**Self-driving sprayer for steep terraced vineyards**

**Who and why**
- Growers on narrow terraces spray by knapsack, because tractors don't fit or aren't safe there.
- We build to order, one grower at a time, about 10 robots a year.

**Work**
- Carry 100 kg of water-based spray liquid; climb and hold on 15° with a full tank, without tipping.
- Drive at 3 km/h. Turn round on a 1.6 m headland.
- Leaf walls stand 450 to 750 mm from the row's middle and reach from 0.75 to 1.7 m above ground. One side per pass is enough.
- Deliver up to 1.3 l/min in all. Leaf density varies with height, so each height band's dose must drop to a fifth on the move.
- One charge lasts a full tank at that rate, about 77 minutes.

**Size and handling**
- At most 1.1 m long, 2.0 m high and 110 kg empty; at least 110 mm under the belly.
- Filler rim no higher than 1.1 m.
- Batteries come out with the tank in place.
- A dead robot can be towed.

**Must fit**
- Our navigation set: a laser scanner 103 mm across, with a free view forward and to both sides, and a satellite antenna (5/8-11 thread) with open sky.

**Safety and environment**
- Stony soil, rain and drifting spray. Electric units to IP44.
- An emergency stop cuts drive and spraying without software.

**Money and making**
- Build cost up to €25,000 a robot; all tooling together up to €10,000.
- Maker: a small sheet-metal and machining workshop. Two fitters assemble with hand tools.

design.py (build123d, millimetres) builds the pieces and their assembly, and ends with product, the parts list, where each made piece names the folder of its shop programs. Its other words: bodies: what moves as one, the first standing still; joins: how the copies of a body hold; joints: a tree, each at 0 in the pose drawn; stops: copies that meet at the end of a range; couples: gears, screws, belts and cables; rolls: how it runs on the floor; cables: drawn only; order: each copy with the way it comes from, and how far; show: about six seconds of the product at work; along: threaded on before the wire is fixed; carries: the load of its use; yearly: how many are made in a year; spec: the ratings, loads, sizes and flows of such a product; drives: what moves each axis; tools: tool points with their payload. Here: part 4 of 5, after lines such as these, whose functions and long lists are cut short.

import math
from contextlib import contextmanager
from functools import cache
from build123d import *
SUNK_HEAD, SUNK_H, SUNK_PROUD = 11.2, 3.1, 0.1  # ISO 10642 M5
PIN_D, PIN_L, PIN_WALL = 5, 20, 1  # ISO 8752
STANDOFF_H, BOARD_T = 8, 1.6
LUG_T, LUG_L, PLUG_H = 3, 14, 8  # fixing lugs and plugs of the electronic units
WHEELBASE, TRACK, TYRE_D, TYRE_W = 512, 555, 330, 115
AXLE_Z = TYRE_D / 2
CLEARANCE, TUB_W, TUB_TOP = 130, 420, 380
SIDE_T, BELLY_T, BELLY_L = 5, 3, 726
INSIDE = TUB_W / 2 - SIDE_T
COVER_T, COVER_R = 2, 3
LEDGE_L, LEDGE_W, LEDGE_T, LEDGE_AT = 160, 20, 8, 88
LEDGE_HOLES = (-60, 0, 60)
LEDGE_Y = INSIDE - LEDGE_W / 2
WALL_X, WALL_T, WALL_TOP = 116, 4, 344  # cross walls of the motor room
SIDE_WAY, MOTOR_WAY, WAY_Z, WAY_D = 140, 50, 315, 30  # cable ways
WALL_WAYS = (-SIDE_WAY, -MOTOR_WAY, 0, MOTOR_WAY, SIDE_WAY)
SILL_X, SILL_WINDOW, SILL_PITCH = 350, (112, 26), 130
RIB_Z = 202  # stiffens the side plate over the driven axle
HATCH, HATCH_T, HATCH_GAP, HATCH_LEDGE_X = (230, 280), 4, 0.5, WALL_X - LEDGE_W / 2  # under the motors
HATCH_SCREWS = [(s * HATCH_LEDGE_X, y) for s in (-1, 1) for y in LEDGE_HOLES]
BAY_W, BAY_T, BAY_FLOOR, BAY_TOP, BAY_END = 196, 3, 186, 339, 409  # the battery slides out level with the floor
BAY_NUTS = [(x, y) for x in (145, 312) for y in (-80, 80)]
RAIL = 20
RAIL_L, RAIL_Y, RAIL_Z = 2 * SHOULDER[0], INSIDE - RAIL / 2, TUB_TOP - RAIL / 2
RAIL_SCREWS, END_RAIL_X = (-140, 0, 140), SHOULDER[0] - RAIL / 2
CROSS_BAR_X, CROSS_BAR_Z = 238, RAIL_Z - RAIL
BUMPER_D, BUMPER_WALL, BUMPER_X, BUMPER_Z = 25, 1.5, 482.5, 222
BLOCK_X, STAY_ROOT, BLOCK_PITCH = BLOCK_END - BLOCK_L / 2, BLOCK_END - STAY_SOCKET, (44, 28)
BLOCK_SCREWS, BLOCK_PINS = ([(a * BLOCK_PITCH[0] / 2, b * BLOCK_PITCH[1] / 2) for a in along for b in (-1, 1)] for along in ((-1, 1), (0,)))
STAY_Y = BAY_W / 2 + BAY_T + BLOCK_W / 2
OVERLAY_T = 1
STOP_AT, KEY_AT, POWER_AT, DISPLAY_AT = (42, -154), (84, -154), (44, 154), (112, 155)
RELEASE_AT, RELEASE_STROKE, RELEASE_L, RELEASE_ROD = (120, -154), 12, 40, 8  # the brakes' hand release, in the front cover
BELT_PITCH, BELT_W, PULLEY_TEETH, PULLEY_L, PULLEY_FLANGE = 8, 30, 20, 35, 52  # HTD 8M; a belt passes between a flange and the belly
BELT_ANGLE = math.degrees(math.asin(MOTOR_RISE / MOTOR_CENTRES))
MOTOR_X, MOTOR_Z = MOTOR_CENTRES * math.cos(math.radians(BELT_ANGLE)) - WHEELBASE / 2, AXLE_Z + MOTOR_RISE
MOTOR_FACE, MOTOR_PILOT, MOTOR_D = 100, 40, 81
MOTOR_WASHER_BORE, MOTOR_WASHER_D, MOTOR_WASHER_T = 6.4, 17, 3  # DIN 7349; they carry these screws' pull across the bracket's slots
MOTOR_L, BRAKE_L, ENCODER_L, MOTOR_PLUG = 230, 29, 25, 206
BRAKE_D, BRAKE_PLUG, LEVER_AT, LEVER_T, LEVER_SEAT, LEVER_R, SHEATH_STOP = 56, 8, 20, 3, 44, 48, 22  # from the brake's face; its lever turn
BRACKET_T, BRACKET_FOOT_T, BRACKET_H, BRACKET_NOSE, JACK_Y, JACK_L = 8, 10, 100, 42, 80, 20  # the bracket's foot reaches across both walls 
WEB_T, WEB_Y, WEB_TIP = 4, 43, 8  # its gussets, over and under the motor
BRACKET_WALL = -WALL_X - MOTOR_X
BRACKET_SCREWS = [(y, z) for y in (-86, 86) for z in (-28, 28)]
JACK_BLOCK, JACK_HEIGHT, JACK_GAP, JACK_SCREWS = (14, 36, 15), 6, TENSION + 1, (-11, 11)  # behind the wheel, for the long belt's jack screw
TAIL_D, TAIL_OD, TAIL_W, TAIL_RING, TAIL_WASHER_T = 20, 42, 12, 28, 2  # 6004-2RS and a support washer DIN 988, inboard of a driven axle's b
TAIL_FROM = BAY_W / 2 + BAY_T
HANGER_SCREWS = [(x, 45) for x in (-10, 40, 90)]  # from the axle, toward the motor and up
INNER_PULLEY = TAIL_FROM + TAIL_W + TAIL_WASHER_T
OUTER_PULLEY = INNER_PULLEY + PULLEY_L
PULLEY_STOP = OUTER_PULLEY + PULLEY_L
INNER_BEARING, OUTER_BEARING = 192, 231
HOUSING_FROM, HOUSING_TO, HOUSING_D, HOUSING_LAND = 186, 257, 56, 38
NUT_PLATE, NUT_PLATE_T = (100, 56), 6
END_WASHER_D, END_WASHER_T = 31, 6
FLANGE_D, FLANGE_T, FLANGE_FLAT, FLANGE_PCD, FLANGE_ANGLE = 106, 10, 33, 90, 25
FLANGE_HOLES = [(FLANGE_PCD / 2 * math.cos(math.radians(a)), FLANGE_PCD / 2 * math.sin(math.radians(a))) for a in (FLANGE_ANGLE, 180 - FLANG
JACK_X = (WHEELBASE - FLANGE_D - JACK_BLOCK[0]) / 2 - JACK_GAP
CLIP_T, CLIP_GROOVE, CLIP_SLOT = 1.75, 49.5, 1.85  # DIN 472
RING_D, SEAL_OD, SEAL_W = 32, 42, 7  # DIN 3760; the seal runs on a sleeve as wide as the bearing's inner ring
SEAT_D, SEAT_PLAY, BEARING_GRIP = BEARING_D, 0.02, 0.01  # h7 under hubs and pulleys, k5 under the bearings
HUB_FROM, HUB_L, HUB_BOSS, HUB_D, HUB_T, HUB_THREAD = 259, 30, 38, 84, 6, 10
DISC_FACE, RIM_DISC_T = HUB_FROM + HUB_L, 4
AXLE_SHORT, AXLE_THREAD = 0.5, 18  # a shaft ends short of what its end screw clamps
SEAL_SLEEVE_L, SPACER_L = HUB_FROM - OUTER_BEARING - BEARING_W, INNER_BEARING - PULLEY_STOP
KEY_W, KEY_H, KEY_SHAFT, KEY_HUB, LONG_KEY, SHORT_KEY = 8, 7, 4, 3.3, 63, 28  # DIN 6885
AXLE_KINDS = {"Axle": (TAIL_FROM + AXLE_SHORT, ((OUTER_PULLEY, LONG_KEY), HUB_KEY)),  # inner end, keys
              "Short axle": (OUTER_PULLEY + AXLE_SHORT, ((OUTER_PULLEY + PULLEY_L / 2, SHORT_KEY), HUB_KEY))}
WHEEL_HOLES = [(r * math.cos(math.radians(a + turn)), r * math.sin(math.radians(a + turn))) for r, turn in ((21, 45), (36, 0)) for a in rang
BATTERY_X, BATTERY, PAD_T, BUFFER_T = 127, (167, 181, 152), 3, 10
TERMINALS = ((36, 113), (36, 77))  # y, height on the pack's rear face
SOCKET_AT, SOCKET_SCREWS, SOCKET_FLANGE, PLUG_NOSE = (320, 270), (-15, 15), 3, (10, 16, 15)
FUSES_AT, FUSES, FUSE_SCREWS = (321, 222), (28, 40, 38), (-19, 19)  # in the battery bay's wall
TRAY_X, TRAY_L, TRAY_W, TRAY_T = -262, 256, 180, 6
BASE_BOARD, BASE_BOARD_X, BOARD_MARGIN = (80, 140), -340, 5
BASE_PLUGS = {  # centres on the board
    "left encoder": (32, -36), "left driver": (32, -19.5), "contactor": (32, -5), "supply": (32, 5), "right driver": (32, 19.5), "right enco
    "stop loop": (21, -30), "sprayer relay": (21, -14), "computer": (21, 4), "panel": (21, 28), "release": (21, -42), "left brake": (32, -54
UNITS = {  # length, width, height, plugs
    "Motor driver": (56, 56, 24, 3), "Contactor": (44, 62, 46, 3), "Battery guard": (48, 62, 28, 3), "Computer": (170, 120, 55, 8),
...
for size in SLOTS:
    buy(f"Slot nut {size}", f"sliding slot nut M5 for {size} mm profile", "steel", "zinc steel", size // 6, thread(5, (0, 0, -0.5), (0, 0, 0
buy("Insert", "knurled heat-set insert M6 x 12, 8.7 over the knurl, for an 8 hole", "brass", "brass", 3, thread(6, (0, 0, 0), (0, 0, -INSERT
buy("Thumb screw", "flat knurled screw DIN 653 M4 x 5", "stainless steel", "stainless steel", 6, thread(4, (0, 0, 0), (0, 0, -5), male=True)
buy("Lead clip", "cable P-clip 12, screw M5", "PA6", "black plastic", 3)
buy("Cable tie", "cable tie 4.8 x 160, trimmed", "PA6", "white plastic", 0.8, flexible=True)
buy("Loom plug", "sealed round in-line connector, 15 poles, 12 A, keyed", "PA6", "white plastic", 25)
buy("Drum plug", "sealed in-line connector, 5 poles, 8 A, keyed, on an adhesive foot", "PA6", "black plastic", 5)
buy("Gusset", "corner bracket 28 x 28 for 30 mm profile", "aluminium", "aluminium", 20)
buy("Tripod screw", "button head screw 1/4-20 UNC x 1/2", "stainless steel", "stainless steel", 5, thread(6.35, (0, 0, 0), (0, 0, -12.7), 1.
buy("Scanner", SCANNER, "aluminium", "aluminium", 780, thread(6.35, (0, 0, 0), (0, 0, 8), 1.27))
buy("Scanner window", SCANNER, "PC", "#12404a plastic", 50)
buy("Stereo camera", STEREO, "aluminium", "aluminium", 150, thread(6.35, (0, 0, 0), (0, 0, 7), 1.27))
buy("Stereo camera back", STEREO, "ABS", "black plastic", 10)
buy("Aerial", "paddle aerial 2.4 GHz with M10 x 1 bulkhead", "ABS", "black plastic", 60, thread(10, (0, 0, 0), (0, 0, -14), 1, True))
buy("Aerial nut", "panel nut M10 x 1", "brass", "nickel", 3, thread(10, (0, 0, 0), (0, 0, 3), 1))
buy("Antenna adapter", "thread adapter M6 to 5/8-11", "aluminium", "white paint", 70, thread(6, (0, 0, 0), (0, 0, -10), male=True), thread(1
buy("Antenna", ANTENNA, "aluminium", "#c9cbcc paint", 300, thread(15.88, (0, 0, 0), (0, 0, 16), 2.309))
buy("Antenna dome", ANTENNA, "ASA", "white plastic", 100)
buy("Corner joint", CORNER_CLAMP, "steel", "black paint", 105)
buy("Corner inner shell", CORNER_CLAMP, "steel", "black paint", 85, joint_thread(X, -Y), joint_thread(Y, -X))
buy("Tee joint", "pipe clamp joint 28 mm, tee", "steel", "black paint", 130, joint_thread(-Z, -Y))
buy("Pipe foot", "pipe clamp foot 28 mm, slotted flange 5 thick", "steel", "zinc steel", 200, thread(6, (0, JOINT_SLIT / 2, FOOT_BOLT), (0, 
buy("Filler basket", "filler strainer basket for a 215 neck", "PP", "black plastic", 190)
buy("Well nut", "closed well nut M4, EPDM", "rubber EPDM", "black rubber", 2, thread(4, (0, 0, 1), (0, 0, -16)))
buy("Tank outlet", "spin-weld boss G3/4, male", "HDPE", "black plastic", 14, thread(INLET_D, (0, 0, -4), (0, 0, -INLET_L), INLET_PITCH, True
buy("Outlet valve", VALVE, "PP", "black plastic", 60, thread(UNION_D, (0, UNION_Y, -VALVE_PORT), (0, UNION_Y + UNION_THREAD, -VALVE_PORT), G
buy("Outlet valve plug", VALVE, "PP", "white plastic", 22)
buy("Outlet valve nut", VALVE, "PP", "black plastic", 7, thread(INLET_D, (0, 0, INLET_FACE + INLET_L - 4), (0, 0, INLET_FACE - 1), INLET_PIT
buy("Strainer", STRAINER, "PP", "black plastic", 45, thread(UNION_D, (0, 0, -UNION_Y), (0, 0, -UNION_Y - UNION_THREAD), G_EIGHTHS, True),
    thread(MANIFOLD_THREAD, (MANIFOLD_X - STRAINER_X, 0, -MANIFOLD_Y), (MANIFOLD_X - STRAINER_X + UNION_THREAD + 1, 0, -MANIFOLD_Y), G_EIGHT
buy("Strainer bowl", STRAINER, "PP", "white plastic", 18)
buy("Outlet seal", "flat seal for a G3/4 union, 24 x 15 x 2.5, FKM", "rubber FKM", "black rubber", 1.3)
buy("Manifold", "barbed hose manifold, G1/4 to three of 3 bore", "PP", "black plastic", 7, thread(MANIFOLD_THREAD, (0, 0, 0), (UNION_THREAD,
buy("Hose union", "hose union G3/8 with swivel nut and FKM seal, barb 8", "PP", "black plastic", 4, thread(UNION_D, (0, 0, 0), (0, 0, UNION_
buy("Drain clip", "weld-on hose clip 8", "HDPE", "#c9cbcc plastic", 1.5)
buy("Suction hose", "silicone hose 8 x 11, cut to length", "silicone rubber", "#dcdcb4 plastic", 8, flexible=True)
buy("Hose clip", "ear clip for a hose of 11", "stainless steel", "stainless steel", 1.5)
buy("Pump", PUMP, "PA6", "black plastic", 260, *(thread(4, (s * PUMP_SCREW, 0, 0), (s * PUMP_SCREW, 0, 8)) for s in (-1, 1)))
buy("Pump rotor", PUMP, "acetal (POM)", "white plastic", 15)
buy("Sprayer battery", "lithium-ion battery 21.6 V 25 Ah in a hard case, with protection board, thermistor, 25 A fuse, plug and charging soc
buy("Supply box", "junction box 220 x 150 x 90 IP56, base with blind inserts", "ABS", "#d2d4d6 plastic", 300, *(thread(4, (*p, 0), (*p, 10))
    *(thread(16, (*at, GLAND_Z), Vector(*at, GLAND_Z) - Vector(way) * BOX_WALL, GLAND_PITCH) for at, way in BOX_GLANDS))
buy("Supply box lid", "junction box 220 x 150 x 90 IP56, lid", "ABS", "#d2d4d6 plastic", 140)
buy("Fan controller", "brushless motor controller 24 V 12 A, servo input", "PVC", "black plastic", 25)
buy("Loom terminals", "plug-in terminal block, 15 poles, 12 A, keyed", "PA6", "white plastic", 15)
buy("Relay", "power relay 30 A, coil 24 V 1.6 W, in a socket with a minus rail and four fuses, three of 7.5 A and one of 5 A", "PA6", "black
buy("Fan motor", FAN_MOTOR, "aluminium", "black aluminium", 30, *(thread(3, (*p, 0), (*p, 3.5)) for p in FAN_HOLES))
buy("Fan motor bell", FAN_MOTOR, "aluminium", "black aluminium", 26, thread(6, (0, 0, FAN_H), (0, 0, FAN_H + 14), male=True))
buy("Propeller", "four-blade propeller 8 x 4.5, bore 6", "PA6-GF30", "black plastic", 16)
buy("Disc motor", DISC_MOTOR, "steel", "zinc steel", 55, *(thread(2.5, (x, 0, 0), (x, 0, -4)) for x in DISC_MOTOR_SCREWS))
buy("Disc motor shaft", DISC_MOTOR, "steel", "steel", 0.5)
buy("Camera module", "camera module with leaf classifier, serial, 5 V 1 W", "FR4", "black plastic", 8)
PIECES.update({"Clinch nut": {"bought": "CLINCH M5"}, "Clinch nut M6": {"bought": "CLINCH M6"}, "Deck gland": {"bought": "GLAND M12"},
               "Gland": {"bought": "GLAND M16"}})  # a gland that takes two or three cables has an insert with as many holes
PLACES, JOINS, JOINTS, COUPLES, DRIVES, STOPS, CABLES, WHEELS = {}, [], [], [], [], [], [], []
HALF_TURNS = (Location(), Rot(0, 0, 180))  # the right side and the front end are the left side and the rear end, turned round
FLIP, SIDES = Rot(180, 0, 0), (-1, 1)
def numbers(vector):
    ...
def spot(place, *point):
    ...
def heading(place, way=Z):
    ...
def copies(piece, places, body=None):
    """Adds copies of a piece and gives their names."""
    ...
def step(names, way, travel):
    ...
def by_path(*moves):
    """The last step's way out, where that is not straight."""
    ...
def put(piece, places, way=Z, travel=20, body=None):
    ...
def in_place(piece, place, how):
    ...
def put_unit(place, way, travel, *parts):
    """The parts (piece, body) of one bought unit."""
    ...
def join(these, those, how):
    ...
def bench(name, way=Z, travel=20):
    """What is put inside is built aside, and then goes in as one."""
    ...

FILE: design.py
def fasteners(piece, points, way, travel, on, body):
    """Points and way are given in the frame on."""
    return put(piece, [on * frame(p, way) for p in points], heading(on, way), travel, body)


def screws(kind, d, length, points, way, on=Location(), body=None):
    """Their heads bear at these points and face this way."""
    standard = {"Cap": "ISO4762 M", "Button": "ISO7380 M", "Sunk": "ISO10642 M", "Set": "ISO4026 M", "Tapping": "TAPPING "}[kind]  # machine screws without a lock nut have a locking patch, DIN 267-28
    piece = f"{kind} screw {standard.split(' ')[1]}{d}x{length}"
    PIECES[piece] = {"bought": f"{standard}{d}x{length}", "finish": "blackened steel" if (kind, d) == ("Cap", 8) else "zinc steel"}
    return fasteners(piece, points, way, length + 20, on, body)


def nuts(m, points, way, on=Location(), body=None):
    PIECES[f"Lock nut M{m}"] = {"bought": f"ISO10511 M{m}"}
    return fasteners(f"Lock nut M{m}", points, way, 2 * m + 4, on, body)


def bolts(m, length, points, way, grip, on=Location(), body=None):
    screws("Cap", m, length, points, way, on, body)
    nuts(m, [Vector(p) - way * grip for p in points], -way, on, body)


def washed_screws(m, length, points, way, on=Location(), body=None):
    fasteners("Bridge washer", points, way, 8, on, body)
    screws("Cap", m, length, [Vector(p) + way * BRIDGE_T for p in points], way, on, body)


def end_screw(z, way, on, body, kind="Cap"):
    """Draws what is keyed on a shaft against its shoulder."""
    fasteners("End washer", [(0, 0, z)], way, 10, on, body)
    return screws(kind, 8, 20, [Z * z + way * END_WASHER_T], way, on, body)


def slot_nuts(size, points, out, along, travel):
    """They slide in from the end of the profile."""
    put(f"Slot nut {size}", [frame(p, out, along) for p in points], along, travel)


def hinge(name, on, place, way=Z):
    JOINTS.append({"name": name, "type": "hinge", "on": on, "moves": name, "at": numbers(place.position), "axis": numbers(heading(place, way))})


def drive(joint, by, rated, peak, rpm, brake=False):
    DRIVES.append({"joint": joint, "by": by, "rated": rated, "peak": peak, "speed": 6 * rpm, "brake": brake})


def unit_place(name, x, y, turn, z):
    return Location((x, y, z), turn)


def fit_units(units, z, through=0):
    for unit in units:
        put(unit[0], unit_place(*unit, z))
    points = [(*p, z + LUG_T) for p in lug_holes(units)]
    bolts(4, 12, points, Z, LUG_T + through) if through else screws("Cap", 4, 8, points, Z)


def fit_tub():
    belly = put("Belly", Pos(0, 0, CLEARANCE))
    sides = []
    for turn, side in zip(HALF_TURNS, ("left", "right")):
        place, out = turn * frame((0, -INSIDE, 0), -Y, X), heading(turn, -Y)
        with bench(f"{side} side", out):
            sides += put("Side plate", place)
            threads = [(x - WHEELBASE / 2, y) for x, y in FLANGE_HOLES] + [(JACK_X, y) for y in JACK_SCREWS]
            join(fasteners("Clinch nut M6", [(x, y + AXLE_Z, 0) for x, y in threads], -Z, 5, place, None), sides[-1:], "press")
    join(belly, sides, "weld")
    for turn, end in zip(HALF_TURNS, ("rear", "front")):
        wall = put("Cross wall", turn * HALF_TURNS[1] * frame((-WALL_X - WALL_T, 0, 0), X, Y), Z, 260)
        sill = put("Sill", turn * frame((SILL_X, 0, CLEARANCE + BELLY_T), X, Y), Z, 200)
        with bench(f"{end} bay", Z, 210):
            bay = put("Bay", turn)
            used = BAY_NUTS if end == "front" else BAY_NUTS[2:]
            join(fasteners("Clinch nut", [(*p, BAY_FLOOR - BAY_T) for p in used], -Z, 5, turn, None), bay, "press")
        join(wall + sill, belly + sides + bay, "weld")
        join(put("Side rib", turn * Pos(WALL_X + WALL_T, LEDGE_Y, RIB_Z), heading(turn, -Y), 25), wall + [sides[end == "rear"]], "weld")
        join(put("Ledge", turn * frame((HATCH_LEDGE_X, 0, CLEARANCE + HATCH_T), -Z, Y), heading(turn, -X), 25), wall, "weld")
        for s in SIDES:
            place = turn * SLOPE_FACE * Pos(LEDGE_AT, s * LEDGE_Y, -COVER_T)
            join(put("Ledge", place, heading(place), 30), [sides[place.position.Y > 0]], "weld")


def fit_axle(name, place, driven):
    """The whole cartridge, with its pulley, is built on the bench, then pushed in and screwed on from outside. Gives the pulley."""
    out, kind = heading(place), "Axle" if driven else "Short axle"
    start, keys = AXLE_KINDS[kind]
    with bench(f"{name} cartridge", out, 135):
        axle = put(kind, place, body=name)
        for z, way, travel in ((INNER_BEARING, -out, 95), (OUTER_BEARING, out, 65)):
            join(put_unit(place * Pos(0, 0, z), way, travel, ("Bearing inner", name), ("Bearing outer", None))[:1], axle, "press")
        housing = put("Bearing housing", place, out, 120)
        put("Circlip", place * Pos(0, 0, INNER_BEARING - CLIP_T), -out, 80)
        put("Seal sleeve", place * Pos(0, 0, HUB_FROM - SEAL_SLEEVE_L), out, 50, name)
        join(put("Shaft seal", place * Pos(0, 0, HOUSING_TO - SEAL_W), out, 50), housing, "press")
        put("Pulley spacer", place * Pos(0, 0, PULLEY_STOP), -out, 80, name)
        for middle, length in keys:
            put("Pulley key" if length == LONG_KEY else "Hub key", place * frame((0, SEAT_D / 2 - KEY_SHAFT, middle), Y, Z), Z, 10, name)
        pulley = put("Twin pulley" if driven else "Pulley", place * Pos(0, 0, INNER_PULLEY if driven else OUTER_PULLEY), -out, 90, name)
        if driven:
            put("Support washer", place * Pos(0, 0, TAIL_FROM + TAIL_W), -out, 20, name)
            join(put_unit(place * Pos(0, 0, TAIL_FROM), -out, 20, ("Tail bearing inner", name), ("Tail bearing outer", None))[:1], axle, "press")
        join(end_screw(start - AXLE_SHORT, -Z, place, name), axle, "glue")  # thread lock
    if not driven:
        put("Nut plate", place * Pos(0, 0, INSIDE - NUT_PLATE_T))
        by_path(70 * Z, heading(place, -X) * 45, 190 * Z)
    screws("Cap", 6, 25, [(*p, TUB_W / 2 + FLANGE_T) for p in FLANGE_HOLES], Z, place)
    hinge(name, "chassis", frame(spot(place, 0, 0, TRACK / 2), -Y, X))
    return pulley[0]


AXLES = {f"{side} {end} wheel": turn * frame((s * WHEELBASE / 2, 0, AXLE_Z), -Y, X)
         for side, turn, ends in zip(("left", "right"), HALF_TURNS, (("front", "rear"), ("rear", "front"))) for s, end in zip(SIDES, ends)}
MOTORS = {side: turn * frame((MOTOR_X, -MOTOR_FACE, MOTOR_Z), -Y, X) for side, turn in zip(("left", "right"), HALF_TURNS)}


def fit_drive(side):
    """The motor drives the nearer axle by the short belt, and that one the other by the long belt."""
    driven, other = [name for name in AXLES if name.startswith(side)]
    place, rotor, out = MOTORS[side], f"{side} motor", heading(MOTORS[side])

    def hang_belt(piece, z, angle):
        """The slack loop is fed through the cross wall's notch and slipped over its flanged pulley. The twin pulley then slides into both loops."""
        return in_place(piece, AXLES[driven] * Location((0, 0, z + PULLEY_L / 2), angle), "threaded")[0]

    far = fit_axle(other, AXLES[other], False)
    long_belt = hang_belt("Wheel belt", OUTER_PULLEY, 0)
    clocked = place * Rot(0, 0, 180 / PULLEY_TEETH)
    with bench(f"{side} gearmotor", Z, 190):
        motor = step(copies("Gearmotor", place) + copies("Gearmotor shaft", clocked, rotor) + copies("Gearmotor brake", place) + copies("Gearmotor encoder", place)
                     + copies("Gearmotor lever", place, f"{side} brake lever"), Z, 20)
        with bench(f"{side} motor bracket", out, 260):
            plates = put("Motor bracket", place) + put("Bracket foot", place, -out)
            join(plates[:1], plates[1:], "weld")
            join(put("Bracket gusset", [place * Pos(0, s * (WEB_Y + WEB_T / 2), 0) for s in SIDES], heading(place, X), 100), plates, "weld")
        fasteners("Motor washer", [(*p, BRACKET_T) for p in MOTOR_HOLES], Z, 8, place, None)
        screws("Cap", 6, 20, [(*p, BRACKET_T + MOTOR_WASHER_T) for p in MOTOR_HOLES], Z, place)
        pinion = put("Pulley", clocked * Pos(0, 0, INNER_PULLEY - MOTOR_FACE), out, 40, rotor)[0]
        join(end_screw(OUTER_PULLEY - MOTOR_FACE, Z, place, rotor), motor[1:2], "glue")  # thread lock
    screws("Cap", 6, 16, [(BRACKET_WALL - WALL_T, z, y - MOTOR_FACE) for y, z in BRACKET_SCREWS], -X, place)
    short_belt = hang_belt("Motor belt", INNER_PULLEY, BELT_ANGLE)
    put("Axle hanger", AXLES[driven] * Pos(0, 0, TAIL_FROM), Z, 250)
    twin = fit_axle(driven, AXLES[driven], True)
    screws("Button", 8, 16, [(*p, BAY_W / 2) for p in HANGER_SCREWS], -Z, AXLES[driven])  # tightened once the axle has centred the hanger, with the belts still slack
    jack = AXLES[other] * Pos(JACK_X - WHEELBASE / 2, 0, TUB_W / 2)
    put("Jack block", jack, out)
    screws("Cap", 6, 25, [(0, y, JACK_BLOCK[2]) for y in JACK_SCREWS], Z, jack)
    screws("Set", 6, JACK_L, [(-FLANGE_D / 2 - JACK_L, 0, TUB_W / 2 + JACK_HEIGHT)], -X, AXLES[other])  # tensions the long belt and holds the housing against it
    screws("Set", 6, JACK_L, [(-MOTOR_D / 2 - JACK_L, 0, JACK_Y - MOTOR_FACE)], -X, place)  # likewise for the short belt and the motor
    hinge(rotor, "chassis", frame(place.position, -Y, X))
    COUPLES.extend({"follows": follows, "drive": driven, "between": [pulley, twin], "belt": belt} for follows, pulley, belt in ((other, far, long_belt), (rotor, pinion, short_belt)))
    drive(driven, motor[:2], 37, 114, 51, True)  # the brake gives 67 N m: two hold the full robot on 15 degrees with half as much again, and can lift its front in a stop while it rolls back


def fit_wheel(name):
    place = AXLES[name]
    out, middle = heading(place), place * Pos(0, 0, TRACK / 2)
    put("Hub", place * Pos(0, 0, HUB_FROM), out, 40, name)
    tyre = copies("Tyre", frame(middle.position, -Y, X), name)  # on both sides the lugs meet forward on top
    step(tyre + copies("Wheel rim", middle, name), out, 90)
    screws("Cap", 6, 12, [(*p, DISC_FACE + RIM_DISC_T) for p in WHEEL_HOLES], Z, place, name)
    end_screw(DISC_FACE + RIM_DISC_T, Z, place, name, "Button")
    WHEELS.append([name, tyre[0]])


TRAY_Z = BAY_FLOOR + TRAY_T
BASE_BOARD_PLACE = Pos(BASE_BOARD_X, 0, TRAY_Z + STANDOFF_H)
SOCKET_PLACE, FUSES_PLACE = (frame((x, BAY_W / 2, z), -Y, X) for x, z in (SOCKET_AT, FUSES_AT))
CHOPPER_WALL = frame((0, -BAY_W / 2 - BAY_T, 0), -Y, X)
CHOPPER_PLACE = CHOPPER_WALL * Pos(-CHOPPER[1], CHOPPER[2])


def fit_bays():
    for turn, bay in zip(HALF_TURNS, ("Bay-1", "Bay-2")):
        for s in SIDES:
            on_wall = lambda points: [(BLOCK_X + x, s * BAY_W / 2, BUMPER_Z + z) for x, z in points]
            stay_block = put("Stay block", turn * Pos(BLOCK_X, s * STAY_Y, BUMPER_Z), heading(turn, X), 70)
            join(put("Spring pin", [turn * frame(p, -s * Y, X) for p in on_wall(BLOCK_PINS)], heading(turn, -s * Y), PIN_L + 5), [*stay_block, bay], "press")
            screws("Button", 6, 16, on_wall(BLOCK_SCREWS), -s * Y, turn)
    ways = [(WALL_X + WALL_T if abs(y) == SIDE_WAY else -WALL_X, y) for y in WALL_WAYS] + [(-WALL_X, SIDE_WAY)]
    put("Grommet", [frame((*p, WAY_Z), X) for p in ways], X, 12)
    put("Braking chopper", CHOPPER_PLACE, Z, 120)
    bolts(4, 12, [(-x, z, -BAY_T) for x, z in lug_holes([CHOPPER])], -Z, BAY_T + LUG_T, CHOPPER_WALL)
    with bench("electronics tray", Z, 200):
        put("Tray", Pos(0, 0, BAY_FLOOR))
        fit_units(TRAY_UNITS, TRAY_Z)
        put("Standoff", [Pos(*p, TRAY_Z) for p in TRAY_THREADS[3]], Z, 8)
        put("Base board", BASE_BOARD_PLACE)
        screws("Cap", 3, 6, [(*p, BOARD_T) for p in corners(BASE_BOARD)], Z, BASE_BOARD_PLACE)
    screws("Cap", 5, 12, [(-x, y, TRAY_Z) for x, y in BAY_NUTS], Z)
    put("Fuse block", FUSES_PLACE)
    by_path(12 * Y, 190 * Z)
    bolts(4, 12, [(x, 0, 0) for x in FUSE_SCREWS], Z, BAY_T + SOCKET_FLANGE, FUSES_PLACE)
    put("Battery socket", SOCKET_PLACE, Y)
    bolts(4, 12, [(0, y, 0) for y in SOCKET_SCREWS], Z, BAY_T + SOCKET_FLANGE, SOCKET_PLACE)
    with bench("traction battery", Z, 200):
        battery = put_unit(Pos(BATTERY_X, 0, BAY_FLOOR), Z, 20, ("Battery", None), ("Battery handle", None))[:1]
        join(put("Battery pad", Pos(CROSS_BAR_X, 0, BAY_FLOOR + BATTERY[2])) + put("Battery buffer", frame((BATTERY_X, 0, BAY_FLOOR + BATTERY[2] / 2), -X, Z), -X), battery, "glue")
    join(battery, ["Bay-1"], "rests")
    put("Battery stop", Pos(BATTERY_X + BATTERY[0], 0, BAY_FLOOR), Z, 30)
    screws("Cap", 5, 10, [(*p, BAY_FLOOR + BAY_T) for p in BAY_NUTS[2:]], Z)
    put("Battery plug", SOCKET_PLACE, -Y)


def on_panel(at, z=OVERLAY_T):
    return SLOPE_FACE * Pos(*at, z)


RELEASE_PLACE = HALF_TURNS[1] * on_panel(RELEASE_AT, 0)


def fit_release():
    """The handle works the levers of both brakes, so that a dead robot can be pushed, or towed by a bumper."""
    name, out = "brake release", heading(RELEASE_PLACE)
    pair = put_unit(RELEASE_PLACE, out, RELEASE_L + 5, ("Release control", None), ("Release handle", name))[::-1]
    put("Panel nut", RELEASE_PLACE * Pos(0, 0, -COVER_T) * FLIP, -out, RELEASE_L)
    JOINTS.append({"name": name, "type": "slide", "on": "chassis", "moves": name, "at": numbers(RELEASE_PLACE.position), "axis": numbers(out), "range": [0, RELEASE_STROKE], "holds_by": pair})
    STOPS.extend({"joint": name, "at": at, "between": pair} for at in (0, RELEASE_STROKE))
    for side, place in MOTORS.items():
        lever = f"{side} brake lever"
        hinge(lever, "chassis", place * Pos(0, 0, -MOTOR_L - LEVER_AT))
        COUPLES.append({"follows": lever, "drive": name, "ratio": math.degrees(1 / LEVER_R), "cable": True})


def fit_ends():
    out = heading(SLOPE_FACE)
    with bench("control panel", X, 180):
        cover = put("Rear cover", Location())
        overlays = put("Stop overlay", SLOPE_FACE, out) + put("Status overlay", SLOPE_FACE, out)
        join(overlays, cover, "glue")
        put_unit(on_panel(STOP_AT), out, 20, ("Stop button", None), ("Stop button head", None))
        put("Stop contacts", on_panel(STOP_AT, -COVER_T) * FLIP, -out, 15)
        put("Key switch", on_panel(KEY_AT), out, 35)
        put("Power button", on_panel(POWER_AT), out, 35)
        put("Panel nut", [on_panel(at, -COVER_T) * FLIP for at in (KEY_AT, POWER_AT)], -out, 30)
        join(put("Status display", on_panel(DISPLAY_AT), out), overlays[1:], "glue")
    with bench("front cover with brake release", -X, 180):
        put("Front cover", HALF_TURNS[1])
        fit_release()
    for turn, end in zip(HALF_TURNS, ("rear", "front")):
        screws("Button", 5, 10, [(LEDGE_AT + x, s * LEDGE_Y, 0) for x in LEDGE_HOLES for s in SIDES], Z, turn * SLOPE_FACE)
        place, way = turn * Pos(BUMPER_X, 0, BUMPER_Z), heading(turn, X)
        with bench(f"{end} bumper", way, 90):
            bumper = put("Bumper", place)
            join(put("Stay", [turn * frame((STAY_ROOT, s * STAY_Y, BUMPER_Z), X) for s in SIDES], -way), bumper, "weld")
            for tip, knee in (bumper_path()[:2], bumper_path()[:1:-1]):
                join(fasteners("Tube plug", [tip], (tip - knee).normalized(), 15, place, None), bumper, "press")
            for s in SIDES * (end == "front"):
                with bench(f"{'left' if s < 0 else 'right'} prop", X, 65):
                    prop = put("Tower prop", Pos(POST_X[0], s * STAY_Y, BUMPER_Z))
                    join(put("Insert", Pos(POST_X[0], s * STAY_Y, TUB_TOP), Z, 15), prop, "press")
        screws("Cap", 8, 110, [(0, s * STAY_Y, 0) for s in SIDES], X, place)

def fit_deck():
    put("Cross bar", [frame((s * CROSS_BAR_X, 0, CROSS_BAR_Z), Y, X) for s in SIDES], Z, 50)
    with bench("deck frame", Z, 30):
        put("End rail", frame((END_RAIL_X, 0, RAIL_Z), Y, X))
        slot_nuts(RAIL, [(*p, TUB_TOP) for p in DECK_END_SCREWS], Z, Y, 2 * INSIDE)
        for s in SIDES:
            put("Deck rail", frame((0, s * RAIL_Y, RAIL_Z), X, Z), s * Y)
            slot_nuts(RAIL, [(x, y, TUB_TOP) for x, y in DECK_SCREWS if s * y > 0], Z, X, RAIL_L)
            slot_nuts(RAIL, [(x, s * INSIDE, RAIL_Z) for x in RAIL_SCREWS], s * Y, X, RAIL_L)
        put("End rail", frame((-END_RAIL_X, 0, RAIL_Z), Y, X), Z, 30)
    for s in SIDES:
        for length, xs, z in ((20, (-CROSS_BAR_X, CROSS_BAR_X), CROSS_BAR_Z), (40, (-END_RAIL_X, END_RAIL_X), RAIL_Z), (10, RAIL_SCREWS, RAIL_Z)):
            screws("Button", 5, length, [(x, s * TUB_W / 2, z) for x in xs], s * Y)
    put("Deck", Pos(0, 0, TUB_TOP))
    screws("Sunk", 5, 10, [(*p, DECK_Z) for p in DECK_SCREWS + DECK_END_SCREWS], Z)
    put("Deck gland", [Pos(*p, DECK_Z) for p in DECK_GLANDS], Z, 12)
    fit_units(DECK_UNITS, DECK_Z)


def gusset_places(width, z, up):
    return [frame((POST_X[1], s * (width / 2 - POST), z), up, -s * Y) for s in SIDES]


def fit_storey(name, width, height, floor):
    """Two frames of slotted profile, tied by the side panels and closed in front. The rear stays open."""
    lower, top = name == "Lower", floor + height
    low, high, middle = floor + POST / 2, top - POST / 2, floor + height / 2
    beam = lambda x, z: frame((x, 0, z), Y, X)
    gussets = gusset_places(width, floor + POST, Z) if lower else gusset_places(width, top - POST, -Z)
    front_screws = [(TOWER_FRONT, y, middle + z) for y, z in front_panel_screws(width, height)]
    with bench(f"{name.lower()} storey", Z, 80):
        for x, end in zip(POST_X, ("front", "rear")):
            on_rail = lower and end == "rear"
            with bench(f"{name.lower()} {end} frame", X, 40):
                put("Cross rail" if on_rail else f"{name} foot beam", beam(x, low))
                if on_rail:
                    slot_nuts(POST, [spot(g, GUSSET_HOLE, 0, 0) for g in gussets], Z, Y, CROSS_RAIL_L)
                for s, gusset in zip(SIDES, gussets):
                    y = s * (width - POST) / 2
                    with bench(f"{name.lower()} {end} {'left' if s < 0 else 'right'} post", Z if on_rail else s * Y):
                        put(f"{end.capitalize()} post" if lower else "Upper post", Pos(x, y, middle + on_rail * POST / 2))
                        if end == "front":
                            slot_nuts(POST, [p for p in front_screws if p[1] == y], -X, Z, height)
                        else:
                            slot_nuts(POST, [spot(gusset, 0, 0, GUSSET_HOLE)], -s * Y, Z, height)
                        if on_rail:
                            slot_nuts(POST, [(x, s * width / 2, floor + PANEL_SCREW_INSET)], s * Y, Z, height)
                with bench(f"{name.lower()} {end} top beam", Z, 40):
                    put(f"{name} beam", beam(x, high))
                    slot_nuts(POST, [(x, s * (SHELF_BOLT_Y if lower else TOP_SCREW_Y), top) for s in SIDES], Z, Y, width)
                    if not lower and end == "rear":
                        slot_nuts(POST, [spot(g, GUSSET_HOLE, 0, 0) for g in gussets], -Z, Y, width)
                        slot_nuts(POST, [(TOWER_REAR, LEAD_CLIP_SCREW, LEAD_CLIP_Z)], X, Y, width)
            if end == "front":
                panel_z = floor if lower else middle
                put(f"{name} side panel", frame((TOWER_X, -(width + PANEL_T) / 2, panel_z), -Y, X), -Y)
        put(f"{name} side panel", frame((TOWER_X, (width + PANEL_T) / 2, panel_z), -Y, X), Y)
        for s in SIDES:
            y = s * (width / 2 + PANEL_T)
            screws("Button", 8, 45, [(x, y, z) for x in POST_X for z in (low, high) if not (lower and (x, z) == (POST_X[1], low))], s * Y)
            if lower:
                screws("Button", 5, 8, [(POST_X[1], y, floor + PANEL_SCREW_INSET)], s * Y)
        for gusset in gussets:
            put("Gusset", gusset, X, 35)
            screws("Cap", 5, 12, [(GUSSET_HOLE, 0, GUSSET_T)], Z, gusset)
            screws("Cap", 5, 12, [(GUSSET_T, 0, GUSSET_HOLE)], X, gusset)
    if lower:
        washed_screws(6, 50, [(x, s * y, floor + POST) for x, y in zip(POST_X, (STAY_Y, CROSS_RAIL_BOLT_Y)) for s in SIDES], Z)
        nuts(6, [(POST_X[1], s * CROSS_RAIL_BOLT_Y, TUB_TOP) for s in SIDES], -Z)
    else:
        washed_screws(5, 45, [(x, s * SHELF_BOLT_Y, floor + POST) for x in POST_X for s in SIDES], Z)
    put(f"{name} front panel", frame((TOWER_FRONT, 0, middle), -X, Y), -X)
    screws("Button", 5, 8, [Vector(p) - X * PANEL_T for p in front_screws], -X)


TOP_PLACE, ROOF_PLACE = Pos(SCANNER_X, 0, TOP_Z), Pos(SCANNER_X, 0, ROOF_Z)
STEREO_PLACE = ROOF_PLACE * Pos(STEREO_X, 0, STEREO_PAD)
ANTENNA_PLACE = ROOF_PLACE * Pos(*ANTENNA_AT, ANTENNA_POST_H + ADAPTER_H)


def fit_tower():
    fit_storey("Lower", LOWER_W, LOWER_H, DECK_Z)
    with bench("radio shelf"):
        put("Shelf", Pos(0, 0, SHELF_Z - SHELF_T))
        fit_units(SHELF_UNITS, SHELF_Z, SHELF_T)
        put("Shelf grommet", Pos(*SHELF_WAY, SHELF_Z), Z, 12)
    fit_storey("Upper", UPPER_W, UPPER_H, SHELF_Z)
    put("Lead clip", Pos(TOWER_REAR, 0, LEAD_CLIP_Z), X)
    screws("Button", 5, 10, [(TOWER_REAR + 3, LEAD_CLIP_SCREW, LEAD_CLIP_Z)], X)
    with bench("scanner plate"):
        put("Top plate", TOP_PLACE)
        put_unit(TOP_PLACE, Z, 20, ("Scanner", None), ("Scanner window", None))
        fasteners("Tripod screw", [(0, 0, -6)], -Z, 25, TOP_PLACE, None)
        put("Roof blade", [TOP_PLACE * Rot(0, 0, a) for a in BLADE_ANGLES])
        screws("Tapping", 3.5, 13, [(*p, BLADE_T) for p in blade_holes(-1)], Z, TOP_PLACE)
    screws("Button", 5, 20, [(*p, -2) for p in TOP_SCREWS], Z, TOP_PLACE)
    with bench("antenna roof"):
        put("Roof", ROOF_PLACE)
        put("Aerial", ROOF_PLACE * Pos(*AERIAL_AT))
        fasteners("Aerial nut", [(*AERIAL_AT, -TOP_SKIN)], -Z, 20, ROOF_PLACE, None)
        post = put("Antenna post", ROOF_PLACE * Pos(*ANTENNA_AT))
        screws("Tapping", 3.5, 16, [(*p, -TOP_SKIN) for p in ANTENNA_SCREWS], -Z, ROOF_PLACE)
        join(put("Insert", ANTENNA_PLACE * Pos(0, 0, -ADAPTER_H), Z, 15), post, "press")
    for p in blade_holes(1):
        bolts(4, 30, [(*p, 0)], Z, ROOF_T + BLADE_T, ROOF_PLACE)
    put_unit(STEREO_PLACE, Z, 20, ("Stereo camera", None), ("Stereo camera back", None))
    fasteners("Tripod screw", [(STEREO_X, 0, -2)], -Z, 35, ROOF_PLACE, None)
    put("Antenna adapter", ANTENNA_PLACE * Pos(0, 0, -ADAPTER_H), Z, 15)
    put_unit(ANTENNA_PLACE, Z, 20, ("Antenna", None), ("Antenna dome", None))


BOX_PLACE, PACK_PLACE, TANK_PLACE = Pos(*BOX_AT, DECK_Z), Pos(*PACK_AT, DECK_Z), Pos(CRADLE_X, 0, TANK_Z)
VALVE_PLACE, STRAINER_PLACE, MANIFOLD_PLACE = Pos(VALVE_X, 0, VALVE_Z), frame((STRAINER_X, 0, LINE_Z), -Y, X), Pos(MANIFOLD_X, MANIFOLD_Y, LINE_Z)
TANK_REAR = CRADLE_X + TANK_CORE[0] + TANK_LOW_R
DRIVER_BOARD_PLACE = BOX_PLACE * Pos(*DRIVER_BOARD_AT, DRIVER_BOARD_Z)
PUMP_PLACES = {name: frame((PUMP_X, y, DECK_Z + PUMP_Z), X, Y) for name, y in zip(DRUM_ZS, PUMP_YS)}


def fit_pumps():
    """What is screwed to the deck under the tank. Gives the pads on which the tank's floor lies."""
    with bench("pump set"):
        put("Pump bracket", Pos(PUMP_X, 0, DECK_Z))
        for name, place in PUMP_PLACES.items():
            drive(f"{name} pump", put_unit(place, X, 80, ("Pump", None), ("Pump rotor", f"{name} pump")), 0.12, 0.4, 300)
            screws("Cap", 4, 10, [(s * PUMP_SCREW, 0, -PUMP_BRACKET_T) for s in SIDES], -Z, place)
            hinge(f"{name} pump", "chassis", place, -Z)  # the rollers run from the inlet, under the axis, to the outlet
    screws("Cap", 4, 8, [(*p, DECK_Z + PUMP_BRACKET_T) for p in PUMP_FOOT_HOLES], Z)
    with bench("strainer with manifold"):
        put_unit(STRAINER_PLACE, Z, 20, ("Strainer", None), ("Strainer bowl", None))
        put("Manifold", MANIFOLD_PLACE, -X, 12)
    screws("Cap", 4, 8, [(STRAINER_X + x, y, DECK_Z + LUG_T) for x, y in STRAINER_SCREWS], Z)
    screws("Cap", 4, 6, [(*PACK_STOPS[0], DECK_Z)], Z)
    with bench("padded strap", Z, 60):
        strap = put("Battery strap", Pos(STRAP_X, PACK_AT[1], DECK_Z))
        join(put("Strap pad", Pos(STRAP_X, PACK_AT[1], DECK_Z + PACK[2]), -Z, 60), strap, "glue")
    screws("Cap", 4, 8, [(*p, DECK_Z + STRAP_T) for p in STRAP_SCREWS], Z)
    pads = []
    for turn in HALF_TURNS:
        bearer = put("Tank bearer", turn * Pos(BEARER_X, 0, DECK_Z), Z, 120)
        screws("Cap", 4, 8, [(*p, DECK_Z + BEARER_T) for p in BEARER_SCREWS], Z, turn)
        pads += put("Bearer pad", turn * Pos(BEARER_X - BEARER_T + BEARER_TOP - BEARER_PAD_W / 2, 0, TANK_Z - PAD_T))
        join(pads[-1:], bearer, "glue")
    return pads


def fit_supply():
    """The battery slides in from the rear and the box from the left, with the tank in its place."""
    join(put("Sprayer battery", PACK_PLACE, X, 360), ["Deck-1"], "rests")
    put("Thumb screw", Pos(*PACK_STOPS[1], DECK_Z), Z, 10)
    with bench("supply box"):
        box = put("Supply box", BOX_PLACE)
        put("Driver board", DRIVER_BOARD_PLACE, Z, 70)
        screws("Tapping", 2.9, 9.5, [(*p, BOARD_T) for p in corners(DRIVER_BOARD)], Z, DRIVER_BOARD_PLACE)
        join(put("Fan controller", [BOX_PLACE * Pos(*p, BOX_WALL) for p in FAN_CONTROLLERS], Z, 75) + put("Relay", BOX_PLACE * Pos(*RELAY_AT, BOX_WALL), Z, 75), box, "glue")  # foam tape
        join(put("Loom terminals", BOX_PLACE * Pos(*BOX_GLANDS[0][0], BOX_WALL) * Pos(LOOM_BLOCK_IN, 0), Z, 75), box, "glue")
        for at, way in BOX_GLANDS:
            fasteners("Gland", [(*at, GLAND_Z)], Vector(way), 10, BOX_PLACE, None)
        put("Supply box lid", BOX_PLACE * Pos(0, 0, BOX[2] - BOX_LID))
        screws("Tapping", 3.5, 16, [(*p, BOX[2] - BOX_LID + 3) for p in corners(BOX, 8)], Z, BOX_PLACE)
    by_path(-14 * X, -250 * Y)
    screws("Cap", 4, 12, [(*p, -DECK_T) for p in BOX_SCREWS], -Z, BOX_PLACE)


POLE_X = CRADLE_X - CRADLE_L / 2
CASE_PLACE = Pos(POLE_X, POST_Y, STUB_Z + POLE_L + EXTENSION_L)
CONTROLLER_PLACE = CASE_PLACE * frame((CONTROLLER_AT[0], CONTROLLER_Y, CONTROLLER_AT[1]), -Y, X)

PIPE_ENDS = {"Corner stub": [("Pipe plug", STUB_Z + STUB_L, Z)], "Camera pole": [("Pole bush", STUB_Z, -Z)],
             "Mast post": [("Post bush", MAST_POST_Z, -Z), ("Post cap", MAST_POST_Z + MAST_POST_L, Z)]}


def fit_cradle():
    """Gives the tee joints, on which the tank lies, the mast's post and the camera's pole."""
    tees, uprights = [], []
    with bench("cradle"):
        for s, turn, pipes in ((-1, 0, ("Camera pole", "Mast post")), (1, 180, ("Corner stub", "Corner stub"))):
            y, joints = s * CRADLE_W / 2, []
            with bench(f"{'left' if s < 0 else 'right'} trestle", Y, 40):
                rail = put("Side pipe", frame((POLE_X + JOINT_SEAT, y, CRADLE_Z), X))
                for x, way in zip(LEG_X, (-X, X)):
                    tee_place, foot_place = Location((x, y, CRADLE_Z), turn), Location((x, y, DECK_Z), turn + 90 * (x == LEG_X[0]))
                    tees += put("Tee joint", tee_place, way, 160)
                    leg = put("Leg", Pos(x, y, DECK_Z + FOOT_SEAT), -Z, 35)
                    join(tees[-1:], rail + leg, "clamp")
                    join(put("Pipe foot", foot_place, -Z, 45), leg, "clamp")
                    screws("Cap", 6, 20, [(0, -JOINT_FLAT, -JOINT_BOLT)], -Y, tee_place)
                    screws("Cap", 6, 20, [(0, -JOINT_FLAT, FOOT_BOLT)], -Y, foot_place)
                for e, piece in zip(SIDES, pipes):
                    place = Location((CRADLE_X + e * CRADLE_L / 2, y, CRADLE_Z), {(-1, -1): 0, (1, -1): 90, (1, 1): 180, (-1, 1): 270}[e, s])
                    joints.append(put_unit(place, e * X, 35, ("Corner joint", None), ("Corner inner shell", None)))
                    uprights += put(piece, Pos(place.position.X, y, MAST_POST_Z if piece == "Mast post" else STUB_Z), Z, 90)
                    join(joints[-1], rail + uprights[-1:], "clamp")
                    for way, face in ((X, -Y), (Y, -X)):
                        screws("Cap", 6, 20, [way * JOINT_BOLT + face * JOINT_FLAT], face, place)
                    for fitting, z, way in PIPE_ENDS[piece]:
                        join(put(fitting, frame((place.position.X, y, z), way), way, 15), uprights[-1:], "press")
            if s < 0:
                ends = put("End pipe", [frame((CRADLE_X + e * CRADLE_L / 2, y + JOINT_SEAT, CRADLE_Z), Y) for e in SIDES], Y, 35)
            for shells, end in zip(joints, ends):
                join(shells, [end], "clamp")
    for pair in zip(FOOT_BOLTS[::2], FOOT_BOLTS[1::2]):
        bolts(6, 20, [(*p, DECK_Z + FOOT_T) for p in pair], Z, FOOT_T + DECK_T)
    return tees, uprights[1:2], uprights[:1]


def fit_tank(seats):
    with bench("tank with fittings"):
        tank = put("Tank", TANK_PLACE)
        join(put("Tank outlet", TANK_PLACE * Pos(OUTLET_X, 0, -SUMP_DROP), -Z, 10), tank, "weld")
        put("Outlet seal", VALVE_PLACE * Pos(0, 0, INLET_FACE + (SEAL_GAP - INLET_SEAL[2]) / 2), -Z, 15)
        valve = put_unit(VALVE_PLACE, -Z, 15, ("Outlet valve", None), ("Outlet valve plug", "outlet valve"), ("Outlet valve nut", None))[:2]
        join(put("Drain clip", [frame((TANK_REAR, y, z), X, Y) for y, z in DRAIN_CLIPS], X), tank, "weld")
        for seat, side in zip(SENSOR_SEATS, ("side", "rear")):
            place, out = TANK_PLACE * seat * Pos(0, 0, 1), heading(seat)
            join(fasteners("Well nut", [(0, s * SENSOR_SCREW_Y, -1) for s in SIDES], Z, 22, place, None), tank, "press")  # its screw swells it in the hole
            with bench(f"{side} sensor", out):
                holder = put("Sensor holder", place)
                with bench(f"{side} sensor's board", out, 30):
                    board = put("Sensor board", place * Pos(0, 0, SENSOR_BOARD_Z))
                    join(put("Electrode pad", place * Pos(*ELECTRODE_AT, SENSOR_BOARD_Z), -out), board, "glue")
                screws("Tapping", 2.2, 6.5, [(*p, SENSOR_BOARD_Z + BOARD_T) for p in SENSOR_BOARD_HOLES], Z, place)
                join(in_place("Sensor potting", place, "poured"), holder, "glue")
            screws("Cap", 4, 16, [(0, s * SENSOR_SCREW_Y, HOLDER_BASE) for s in SIDES], Z, place)
    by_path(20 * Z, -5 * X, 135 * Z, 5 * X, 185 * Z)  # the drain clips pass the rear pipe
    join(tank, seats, "rests")
    hinge("outlet valve", "chassis", VALVE_PLACE)
    JOINTS[-1]["holds_by"] = valve[::-1]
    with bench("suction line"):
        hose = put("Suction hose", Pos(STRAINER_X + SUCTION_R, UNION_Y + UNION_L, LINE_Z))
        for x in (STRAINER_X, VALVE_X):
            join(put("Hose clip", frame((x, UNION_Y + UNION_L + SPIGOT / 2, LINE_Z), Y, X), -Y, 15), hose, "crimp")
            join(put("Hose union", frame((x, UNION_Y, LINE_Z), Y, X), -Y), hose, "press")
    by_path(12 * Y, 170 * X)
    join(put("Filler basket", TANK_PLACE * Pos(NECK_X, 0, TANK_H + NECK_H), Z, 140), tank, "rests")


DRUM_PLACES = {name: frame((MAST_X, MAST_Y, z), -Y, X) for name, z in DRUM_ZS.items()}


def fit_drum(name, way, travel):
    """Gives its head, which clamps the mast, its shroud, and the rim that faces the links."""
    place, drum, fan, disc = DRUM_PLACES[name], f"{name} drum", f"{name} fan", f"{name} disc"
    fan_place = place * Pos(0, 0, -SEAT_BACK) * FLIP
    with bench(f"{name} spray drum", way, travel):
        put("Drum carrier", place, body=drum)
        drive(fan, put_unit(fan_place, Y, 20, ("Fan motor", drum), ("Fan motor bell", fan)), 0.08, 0.15, 8000)
        screws("Cap", 3, 10, [(*p, FAN_SCREW_GRIP - SEAT_BACK) for p in FAN_HOLES], Z, place, drum)
        put("Front guard", place * Pos(0, 0, SADDLE_SPAN[0] - GUARD_T), Y, 45, drum)
        screws("Tapping", 2.9, 9.5, [(*p, SADDLE_SPAN[0] - GUARD_T) for p in FRONT_GUARD_SCREWS], -Z, place, drum)
        put("Propeller", fan_place * Location((0, 0, FAN_H), PROPELLER_ANGLE), Y, 20, fan)
        nuts(6, [(0, 0, FAN_H + PROPELLER_HUB)], Z, fan_place, fan)
        with bench(f"{name} atomiser", -Y, 50):
            head = put("Drum head", place, body=drum)
            motor = put_unit(place * Pos(0, 0, DISC_MOTOR_Z), Y, 105, ("Disc motor", drum), ("Disc motor shaft", disc))
            screws("Cap", 2.5, 6, [(x, 0, HEAD_FRONT) for x in DISC_MOTOR_SCREWS], Z, place, drum)
            join(put("Disc", place * Pos(0, 0, DISC_Z), -Y, 12, disc), motor[1:], "press")
            join(put("Drum plug", place * Pos(-HEAD_W / 2, *DRUM_PLUG_AT), -X, 15, drum), head, "glue")
        drive(disc, motor, 0.0075, 0.032, 10900)  # on 21.6 V; the full flow of 8.5 g/s takes 6.1 mN m at this speed
        bolts(4, 50, [(-HEAD_W / 2, y, HEAD_BOLT_Z) for y in HEAD_BOLTS], -X, HEAD_W - HEAD_NUT_SINK, place, drum)
        if name == "top":
            wide = MAST + 2 * MAST_PLAY + 9
            put("Feed holder", place, -Y, 90, drum)
            bolts(4, 35, [(-wide / 2, HOOK_Y, HOOK_BOLT_Z)], -X, wide, place, drum)
        join(put("Feed pipe", place * Pos(FEED_X, 0, FEED_Z) * Rot(0, FEED_YAW - 90, 0), -X, 40, drum), head, "glue")
        shroud = put("Shroud", place, -Y, 150, drum)
        for s in SIDES:
            screws("Tapping", 2.9, 9.5, [(0, s * SHROUD_D / 2, z) for z in SADDLE_SCREWS], s * Y, place, drum)
        rims = [put("Drum rim", end * Pos(0, 0, SHROUD_L / 2), heading(end), 12, drum) for end in (place, place * FLIP)]
        for s in SIDES:
            screws("Tapping", 2.2, 9.5, [(s * DRUM_D / 2, 0, e * RIM_SCREW_Z) for e in SIDES], s * X, place, drum)
        put("Rear guard", place * Pos(0, 0, -DRUM_L / 2 - GUARD_T), Y, 15, drum)
        screws("Tapping", 2.2, 6.5, [(*p, -DRUM_L / 2 - GUARD_T) for p in REAR_GUARD_SCREWS], -Z, place, drum)
    hinge(fan, drum, fan_place)  # turning forward, it blows over the disc and tightens its nut
    hinge(disc, drum, place)
    return head + shroud + rims[1]


def fit_mast(post):
    links = []
    with bench("spray mast", X, 60):
        mast = put("Mast", Pos(MAST_X, MAST_Y, MAST_Z))
        drums = {name: fit_drum(name, way, travel) for name, way, travel in (("middle", Z, 700), ("top", Z, 300), ("low", -Z, 280))}
        stops = {key: screws("Cap", 3, 4, [(MAST_X, MAST_Y + side * MAST / 2, z)], side * Y)[0] for key, (side, z) in MAST_STOPS.items()}
        join(put("Mast plug", Pos(MAST_X, MAST_Y, MAST_Z + MAST_L), Z, 10), mast, "press")
    for z in LINK_ZS:
        place = Pos(MAST_X, MAST_Y, z)
        links += [put("Link half", place * Rot(0, turn, 0), s * X)[0] for s, turn in ((1, 0), (-1, 180))]
        bolts(4, 30, [(LINK_W / 2 - LINK_POCKET, y, h) for y, h in LINK_SCREWS], X, LINK_W - 2 * LINK_POCKET, place)
    join(links, post, "clamp")
    join(put("Loom plug", Pos(MAST_X, POST_Y, MAST_POST_Z - 2), -Z), ["Post bush-1"], "press")
    for name, (head, shroud, rim) in drums.items():  # each end of a range is a stop screw or a link
        joint, low = f"{name} height", name == "low"
        JOINTS.insert(0, {"name": joint, "type": "slide", "on": "chassis", "moves": f"{name} drum", "at": [MAST_X, MAST_Y, DRUM_ZS[name]], "axis": [0, 0, 1],
                          "range": list(DRUM_RANGES[name]), "holds_by": [head, mast[0]]})
        for end, at in enumerate(DRUM_RANGES[name]):
            pair = [head if low else shroud, stops[name, end]] if (name, end) in stops else [rim, links[0 if low else 2]]
            STOPS.append({"joint": joint, "at": at, "between": pair})


def fit_controller(pole):
    extension = put("Pole extension", CASE_PLACE * Pos(0, 0, -EXTENSION_L), Z, 45)
    join(extension, pole, "glue")
    join(in_place("Cable tie", Pos(POLE_X, POST_Y, TIE_Z), "tied"), pole, "tie")
    with bench("controller box", Z, 25):
        case = put("Controller case", CASE_PLACE)
        put("Controller board", CONTROLLER_PLACE, -Y, 35)
        screws("Tapping", 2.9, 9.5, [(*p, BOARD_T) for p in corners(CONTROLLER_BOARD)], Z, CONTROLLER_PLACE)
        join(put("Camera module", CASE_PLACE * frame((LENS_AT[0], CAMERA_Y, LENS_AT[1]), -Y, X), -Y), case, "glue")
        lid_place = CASE_PLACE * Pos(0, -CASE_W / 2 - GASKET_GAP, 0)
        with bench("lid with gasket", -Y):
            lid = put("Controller lid", lid_place)
            join(put("Controller gasket", lid_place, Y), lid, "glue")
        screws("Tapping", 2.9, 13, [(x, -LID_T, z) for x, z in CASE_SCREWS], -Y, lid_place)
    bolts(4, 40, [(s * SOCKET_SCREW_X, 1.5 - CASE_W / 2, -SOCKET_H / 2 - 2) for s in SIDES], -Y, CASE_W - 3, CASE_PLACE)
    join(case, extension, "clamp")


def fit_robot():
    fit_tub()
    for side in MOTORS:
        fit_drive(side)
    put("Hatch", Pos(0, 0, CLEARANCE), -Z)
    screws("Sunk", 5, 12, [(*p, CLEARANCE - SUNK_PROUD) for p in HATCH_SCREWS], -Z)
    fit_bays()
    fit_ends()
    fit_deck()
    for name in AXLES:
        fit_wheel(name)
    fit_tower()
    pads = fit_pumps()
    tees, post, pole = fit_cradle()
    fit_tank(tees + pads)
    fit_supply()
    fit_mast(post)
    fit_controller(pole)


fit_robot()


# ======================================================================== cables and hoses
BLACK, WHITE, RED, HOSE = "black rubber", "white plastic", "red plastic", "#dcdcb4 plastic"
CABLE_BEND = 3.4  # diameters
CORE_D, MOTOR_CABLE_D, PACK_CABLE_D = 5.5, 9, 8  # one core of 6 mm2; 2 x 4 and 2 x 0.25 mm2; 2 x 2.5 mm2
PUMP_LOOP, SLACK_X, SLACK_YS = 140, (-218, -135), (75, 38, 1, -36)  # spare cable lies on the deck, for drawing out the supply box


def cable(d, finish, *route):
    """Runs straight from corner to corner and rounds each. A name in the route is the body that carries the corners after it."""
    body, corners_, bodies = "chassis", [], []
    for item in route:
        if isinstance(item, str):
            body = item
        else:
            corners_.append(Vector(item))
            bodies.append(body)
    ways = [(b - a).normalized() for a, b in zip(corners_, corners_[1:])]
    legs = [(b - a).length for a, b in zip(corners_, corners_[1:])]
    least = [0, *(CABLE_BEND * d * math.tan(math.radians(a.get_angle(b)) / 2) + 0.5 for a, b in zip(ways, ways[1:])), 0]
    room = [0.98 * leg / (a + b) for leg, a, b in zip(legs, least, least[1:])]
    through = [(bodies[0], corners_[0], ways[0])]
    for k in range(1, len(ways)):
        back = least[k] * min(room[k - 1], room[k], 1.6)
        through += [(bodies[k], corners_[k] - ways[k - 1] * back, ways[k - 1]), (bodies[k], corners_[k] + ways[k] * back, ways[k])]
    through.append((bodies[-1], corners_[-1], ways[-1]))
    through = [b for a, b in zip([None] + through, through) if a is None or (b[1] - a[1]).length > 2 or b is through[-1]]
    CABLES.append({"d": d, "finish": finish, "through": [[body, numbers(p), numbers(way)] for body, p, way in through]})


def lead(place, at, rise, way=Z):
    """The end of a cable, and its first corner."""
    return [spot(place, *at), spot(place, Vector(at) + way * rise)]


def plug(units, z, k, index, rise, across=(0, 0)):
    name = units[k][0]
    return lead(unit_place(*units[k], z), (plug_x(name, index) + across[0], across[1], UNITS[name][2] + PLUG_H), rise)


def back(points):
    return points[::-1]


def ring(k, r, count=6):
    """Place k of a bundle of cables, across it."""
    return r * math.cos(2 * math.pi * k / count), r * math.sin(2 * math.pi * k / count)


def wall_way(x, y, across, before=30, after=30):
    """Through a grommet of a cross wall, toward the front."""
    return [(x + before, y + across[0], WAY_Z + across[1]), (x - after, y + across[0], WAY_Z + across[1])]

def lay_carrier():
    """Gives the start of the cable to the sprayer's relay."""
    tray = lambda k, index, rise, *across: plug(TRAY_UNITS, TRAY_Z, k, index, rise, *across)
    board = lambda name, rise: lead(BASE_BOARD_PLACE, (*BASE_PLUGS[name], BOARD_T), rise)
    fuses = lambda x, y, rise: lead(FUSES_PLACE, (x, y, -BAY_T - FUSES[2]), rise, -Z)
    front = lambda k: wall_way(-WALL_X - WALL_T / 2, 0, ring(k, 8))
    rear = lambda s, k: wall_way(WALL_X + WALL_T / 2, s * SIDE_WAY, ring(k, 8), 45)
    post = BATTERY_X + BATTERY[0] + 10
    for k, (s, (y, z), out, colour) in enumerate(zip(SIDES, TERMINALS, (44, 24), (RED, BLACK))):  # plus and minus
        socket = lead(SOCKET_PLACE, (-3.5 * s, -10.5, 14), 50, -Y)
        cable(CORE_D, WHITE, (post, y, BAY_FLOOR + z), (post + out, y, BAY_FLOOR + z), (post + out, y + 4, socket[1].Z), *back(socket))
        cable(CORE_D, colour, *lead(SOCKET_PLACE, (3.5 * s, 0, -26), 37, -Z), *back(fuses(3.5 * s, 2, 22)))
        cable(CORE_D, colour, *fuses(-10, 10 - 10 * k, 28), (250, 160, 300 - 10 * k), *rear(1, 3 + k), *front(3 + k), (-200, -14 + 7 * k, WAY_Z - 7 * k), *back(tray(2, 2, 62, (0, 4 * s))))
        for driver, e in enumerate(SIDES):
            cable(CORE_D, colour, *tray(2, 1, 22 + 7 * driver, (2.8 * e, 4 * s)), *back(tray(driver, 0, 44 + 7 * driver, (0, 4 * s))))
    cable(5, BLACK, *fuses(-10, -10, 40), (250, 170, 285), *rear(1, 5), *front(5), (-200, 14, WAY_Z - 10), *back(tray(3, 1, 70)))
    for driver, side, s in ((1, "left", 1), (0, "right", -1)):  # a motor's tail, and so its driver, lies on the far side
        place = MOTORS[side]
        cable(MOTOR_CABLE_D, BLACK, *lead(place, (0, 46, -MOTOR_PLUG), 38, Y), (-82, s * (MOTOR_WAY - 1), WAY_Z), *back(tray(driver, 2, 91, (0, 4 * s))))
        cable(4, BLACK, *lead(place, (0, 29, -MOTOR_L - BRAKE_L - ENCODER_L / 2), 70, Y), *wall_way(-WALL_X - WALL_T / 2, s * MOTOR_WAY, (7 * s, 0), after=65),
              (-250, s * 10, 318 + 3 * s), *back(board(f"{side} encoder", 88)))
        cable(3, BLACK, *tray(driver, 1, 62), (-250, 0, 284 + 2 * s), *back(board(f"{side} driver", 75)))
        cable(4, BLACK, *lead(place, (0, BRAKE_D / 2 + 7, -MOTOR_L - BRAKE_PLUG), 74, Y), *wall_way(-WALL_X - WALL_T / 2, s * MOTOR_WAY, (2 * s, 8), after=65),
              (-250, 14 * s - 22, 322 - 12 * s), *back(board(f"{side} brake", 94)))
        lever = lead(place, (LEVER_R, 5, -MOTOR_L - LEVER_AT), 86 - 26 * s, Y)
        across = [(lever[1].X, SIDE_WAY, lever[1].Z)] * (side == "right")
        cable(5, BLACK, f"{side} brake lever", lever[0], "chassis", lever[1], *across, *wall_way(-WALL_X - WALL_T / 2, SIDE_WAY, (5 * s, -3 * s), 35),
              spot(RELEASE_PLACE, 0, -3 * s, -RELEASE_L - 40), "brake release", spot(RELEASE_PLACE, 0, -3 * s, -RELEASE_STROKE - 21))  # Bowden cable
    cable(3, BLACK, *lead(RELEASE_PLACE, (-6, 0, -RELEASE_L), 16, -Z), (-292, 125, 300), (-290, 113, BAY_TOP + 4), (-290, 70, BAY_TOP + 4), *back(board("release", 80)))
    chopper = lead(CHOPPER_PLACE, (0, 0, UNITS[CHOPPER[0]][2] + PLUG_H), 26)
    cable(6, BLACK, *chopper, *((chopper[1].X, y, BAY_TOP + 10) for y in (chopper[1].Y, -62)), *back(tray(2, 1, 62)))
    cable(4, RED, *tray(3, 2, 36), *back(board("supply", 60)))
    cable(3, BLACK, *tray(2, 0, 20), *back(board("contactor", 55)))
    inward = lambda at, z, rise, aside=0: lead(SLOPE_FACE, (at[0] + aside, at[1], z), rise, -Z)
    cable(4, BLACK, *inward(STOP_AT, -42, 16, -14), *rear(-1, 1), (30, -40, 340), *front(2), (-230, -25, 328), *back(board("stop loop", 100)))
    cable(2, RED, *inward(STOP_AT, -42, 14, 14), *back(inward(KEY_AT, -29, 27)))
    cable(4, BLACK, *inward(POWER_AT, -29, 16), *rear(1, 1), *front(1), (-230, 25, 328), *back(board("panel", 100)))
    cable(3, BLACK, *inward(POWER_AT, -29, 14, -4), *rear(1, 0), *front(0), (-200, 22, WAY_Z), *back(tray(3, 0, 80)))
    cable(3, BLACK, *inward(DISPLAY_AT, -13, 42), *back(inward(POWER_AT, -29, 26, 4)))

    def up(k, high):
        """Over the bay's wall and up through a gland of the deck."""
        x, y = DECK_GLANDS[k]
        return [(x + 12 * k, 55, BAY_TOP - 14), (x + 12 * k, 85, BAY_TOP + 10), (x, y, BAY_TOP + 10), (x, y, high)]

    deck = lambda k, index, rise: plug(DECK_UNITS, DECK_Z, k, index, rise)
    cable(5, RED, *tray(3, 2, 60, (0, -4)), (-215, 20, 300), *up(2, 462), *back(deck(1, 1, 37)))
    cable(4, BLACK, *board("computer", 110), (-225, 10, 312), *up(1, 478), *back(deck(0, 5, 30)))
    return [*board("sprayer relay", 110), (-232, 0, 306), *up(0, 440)]
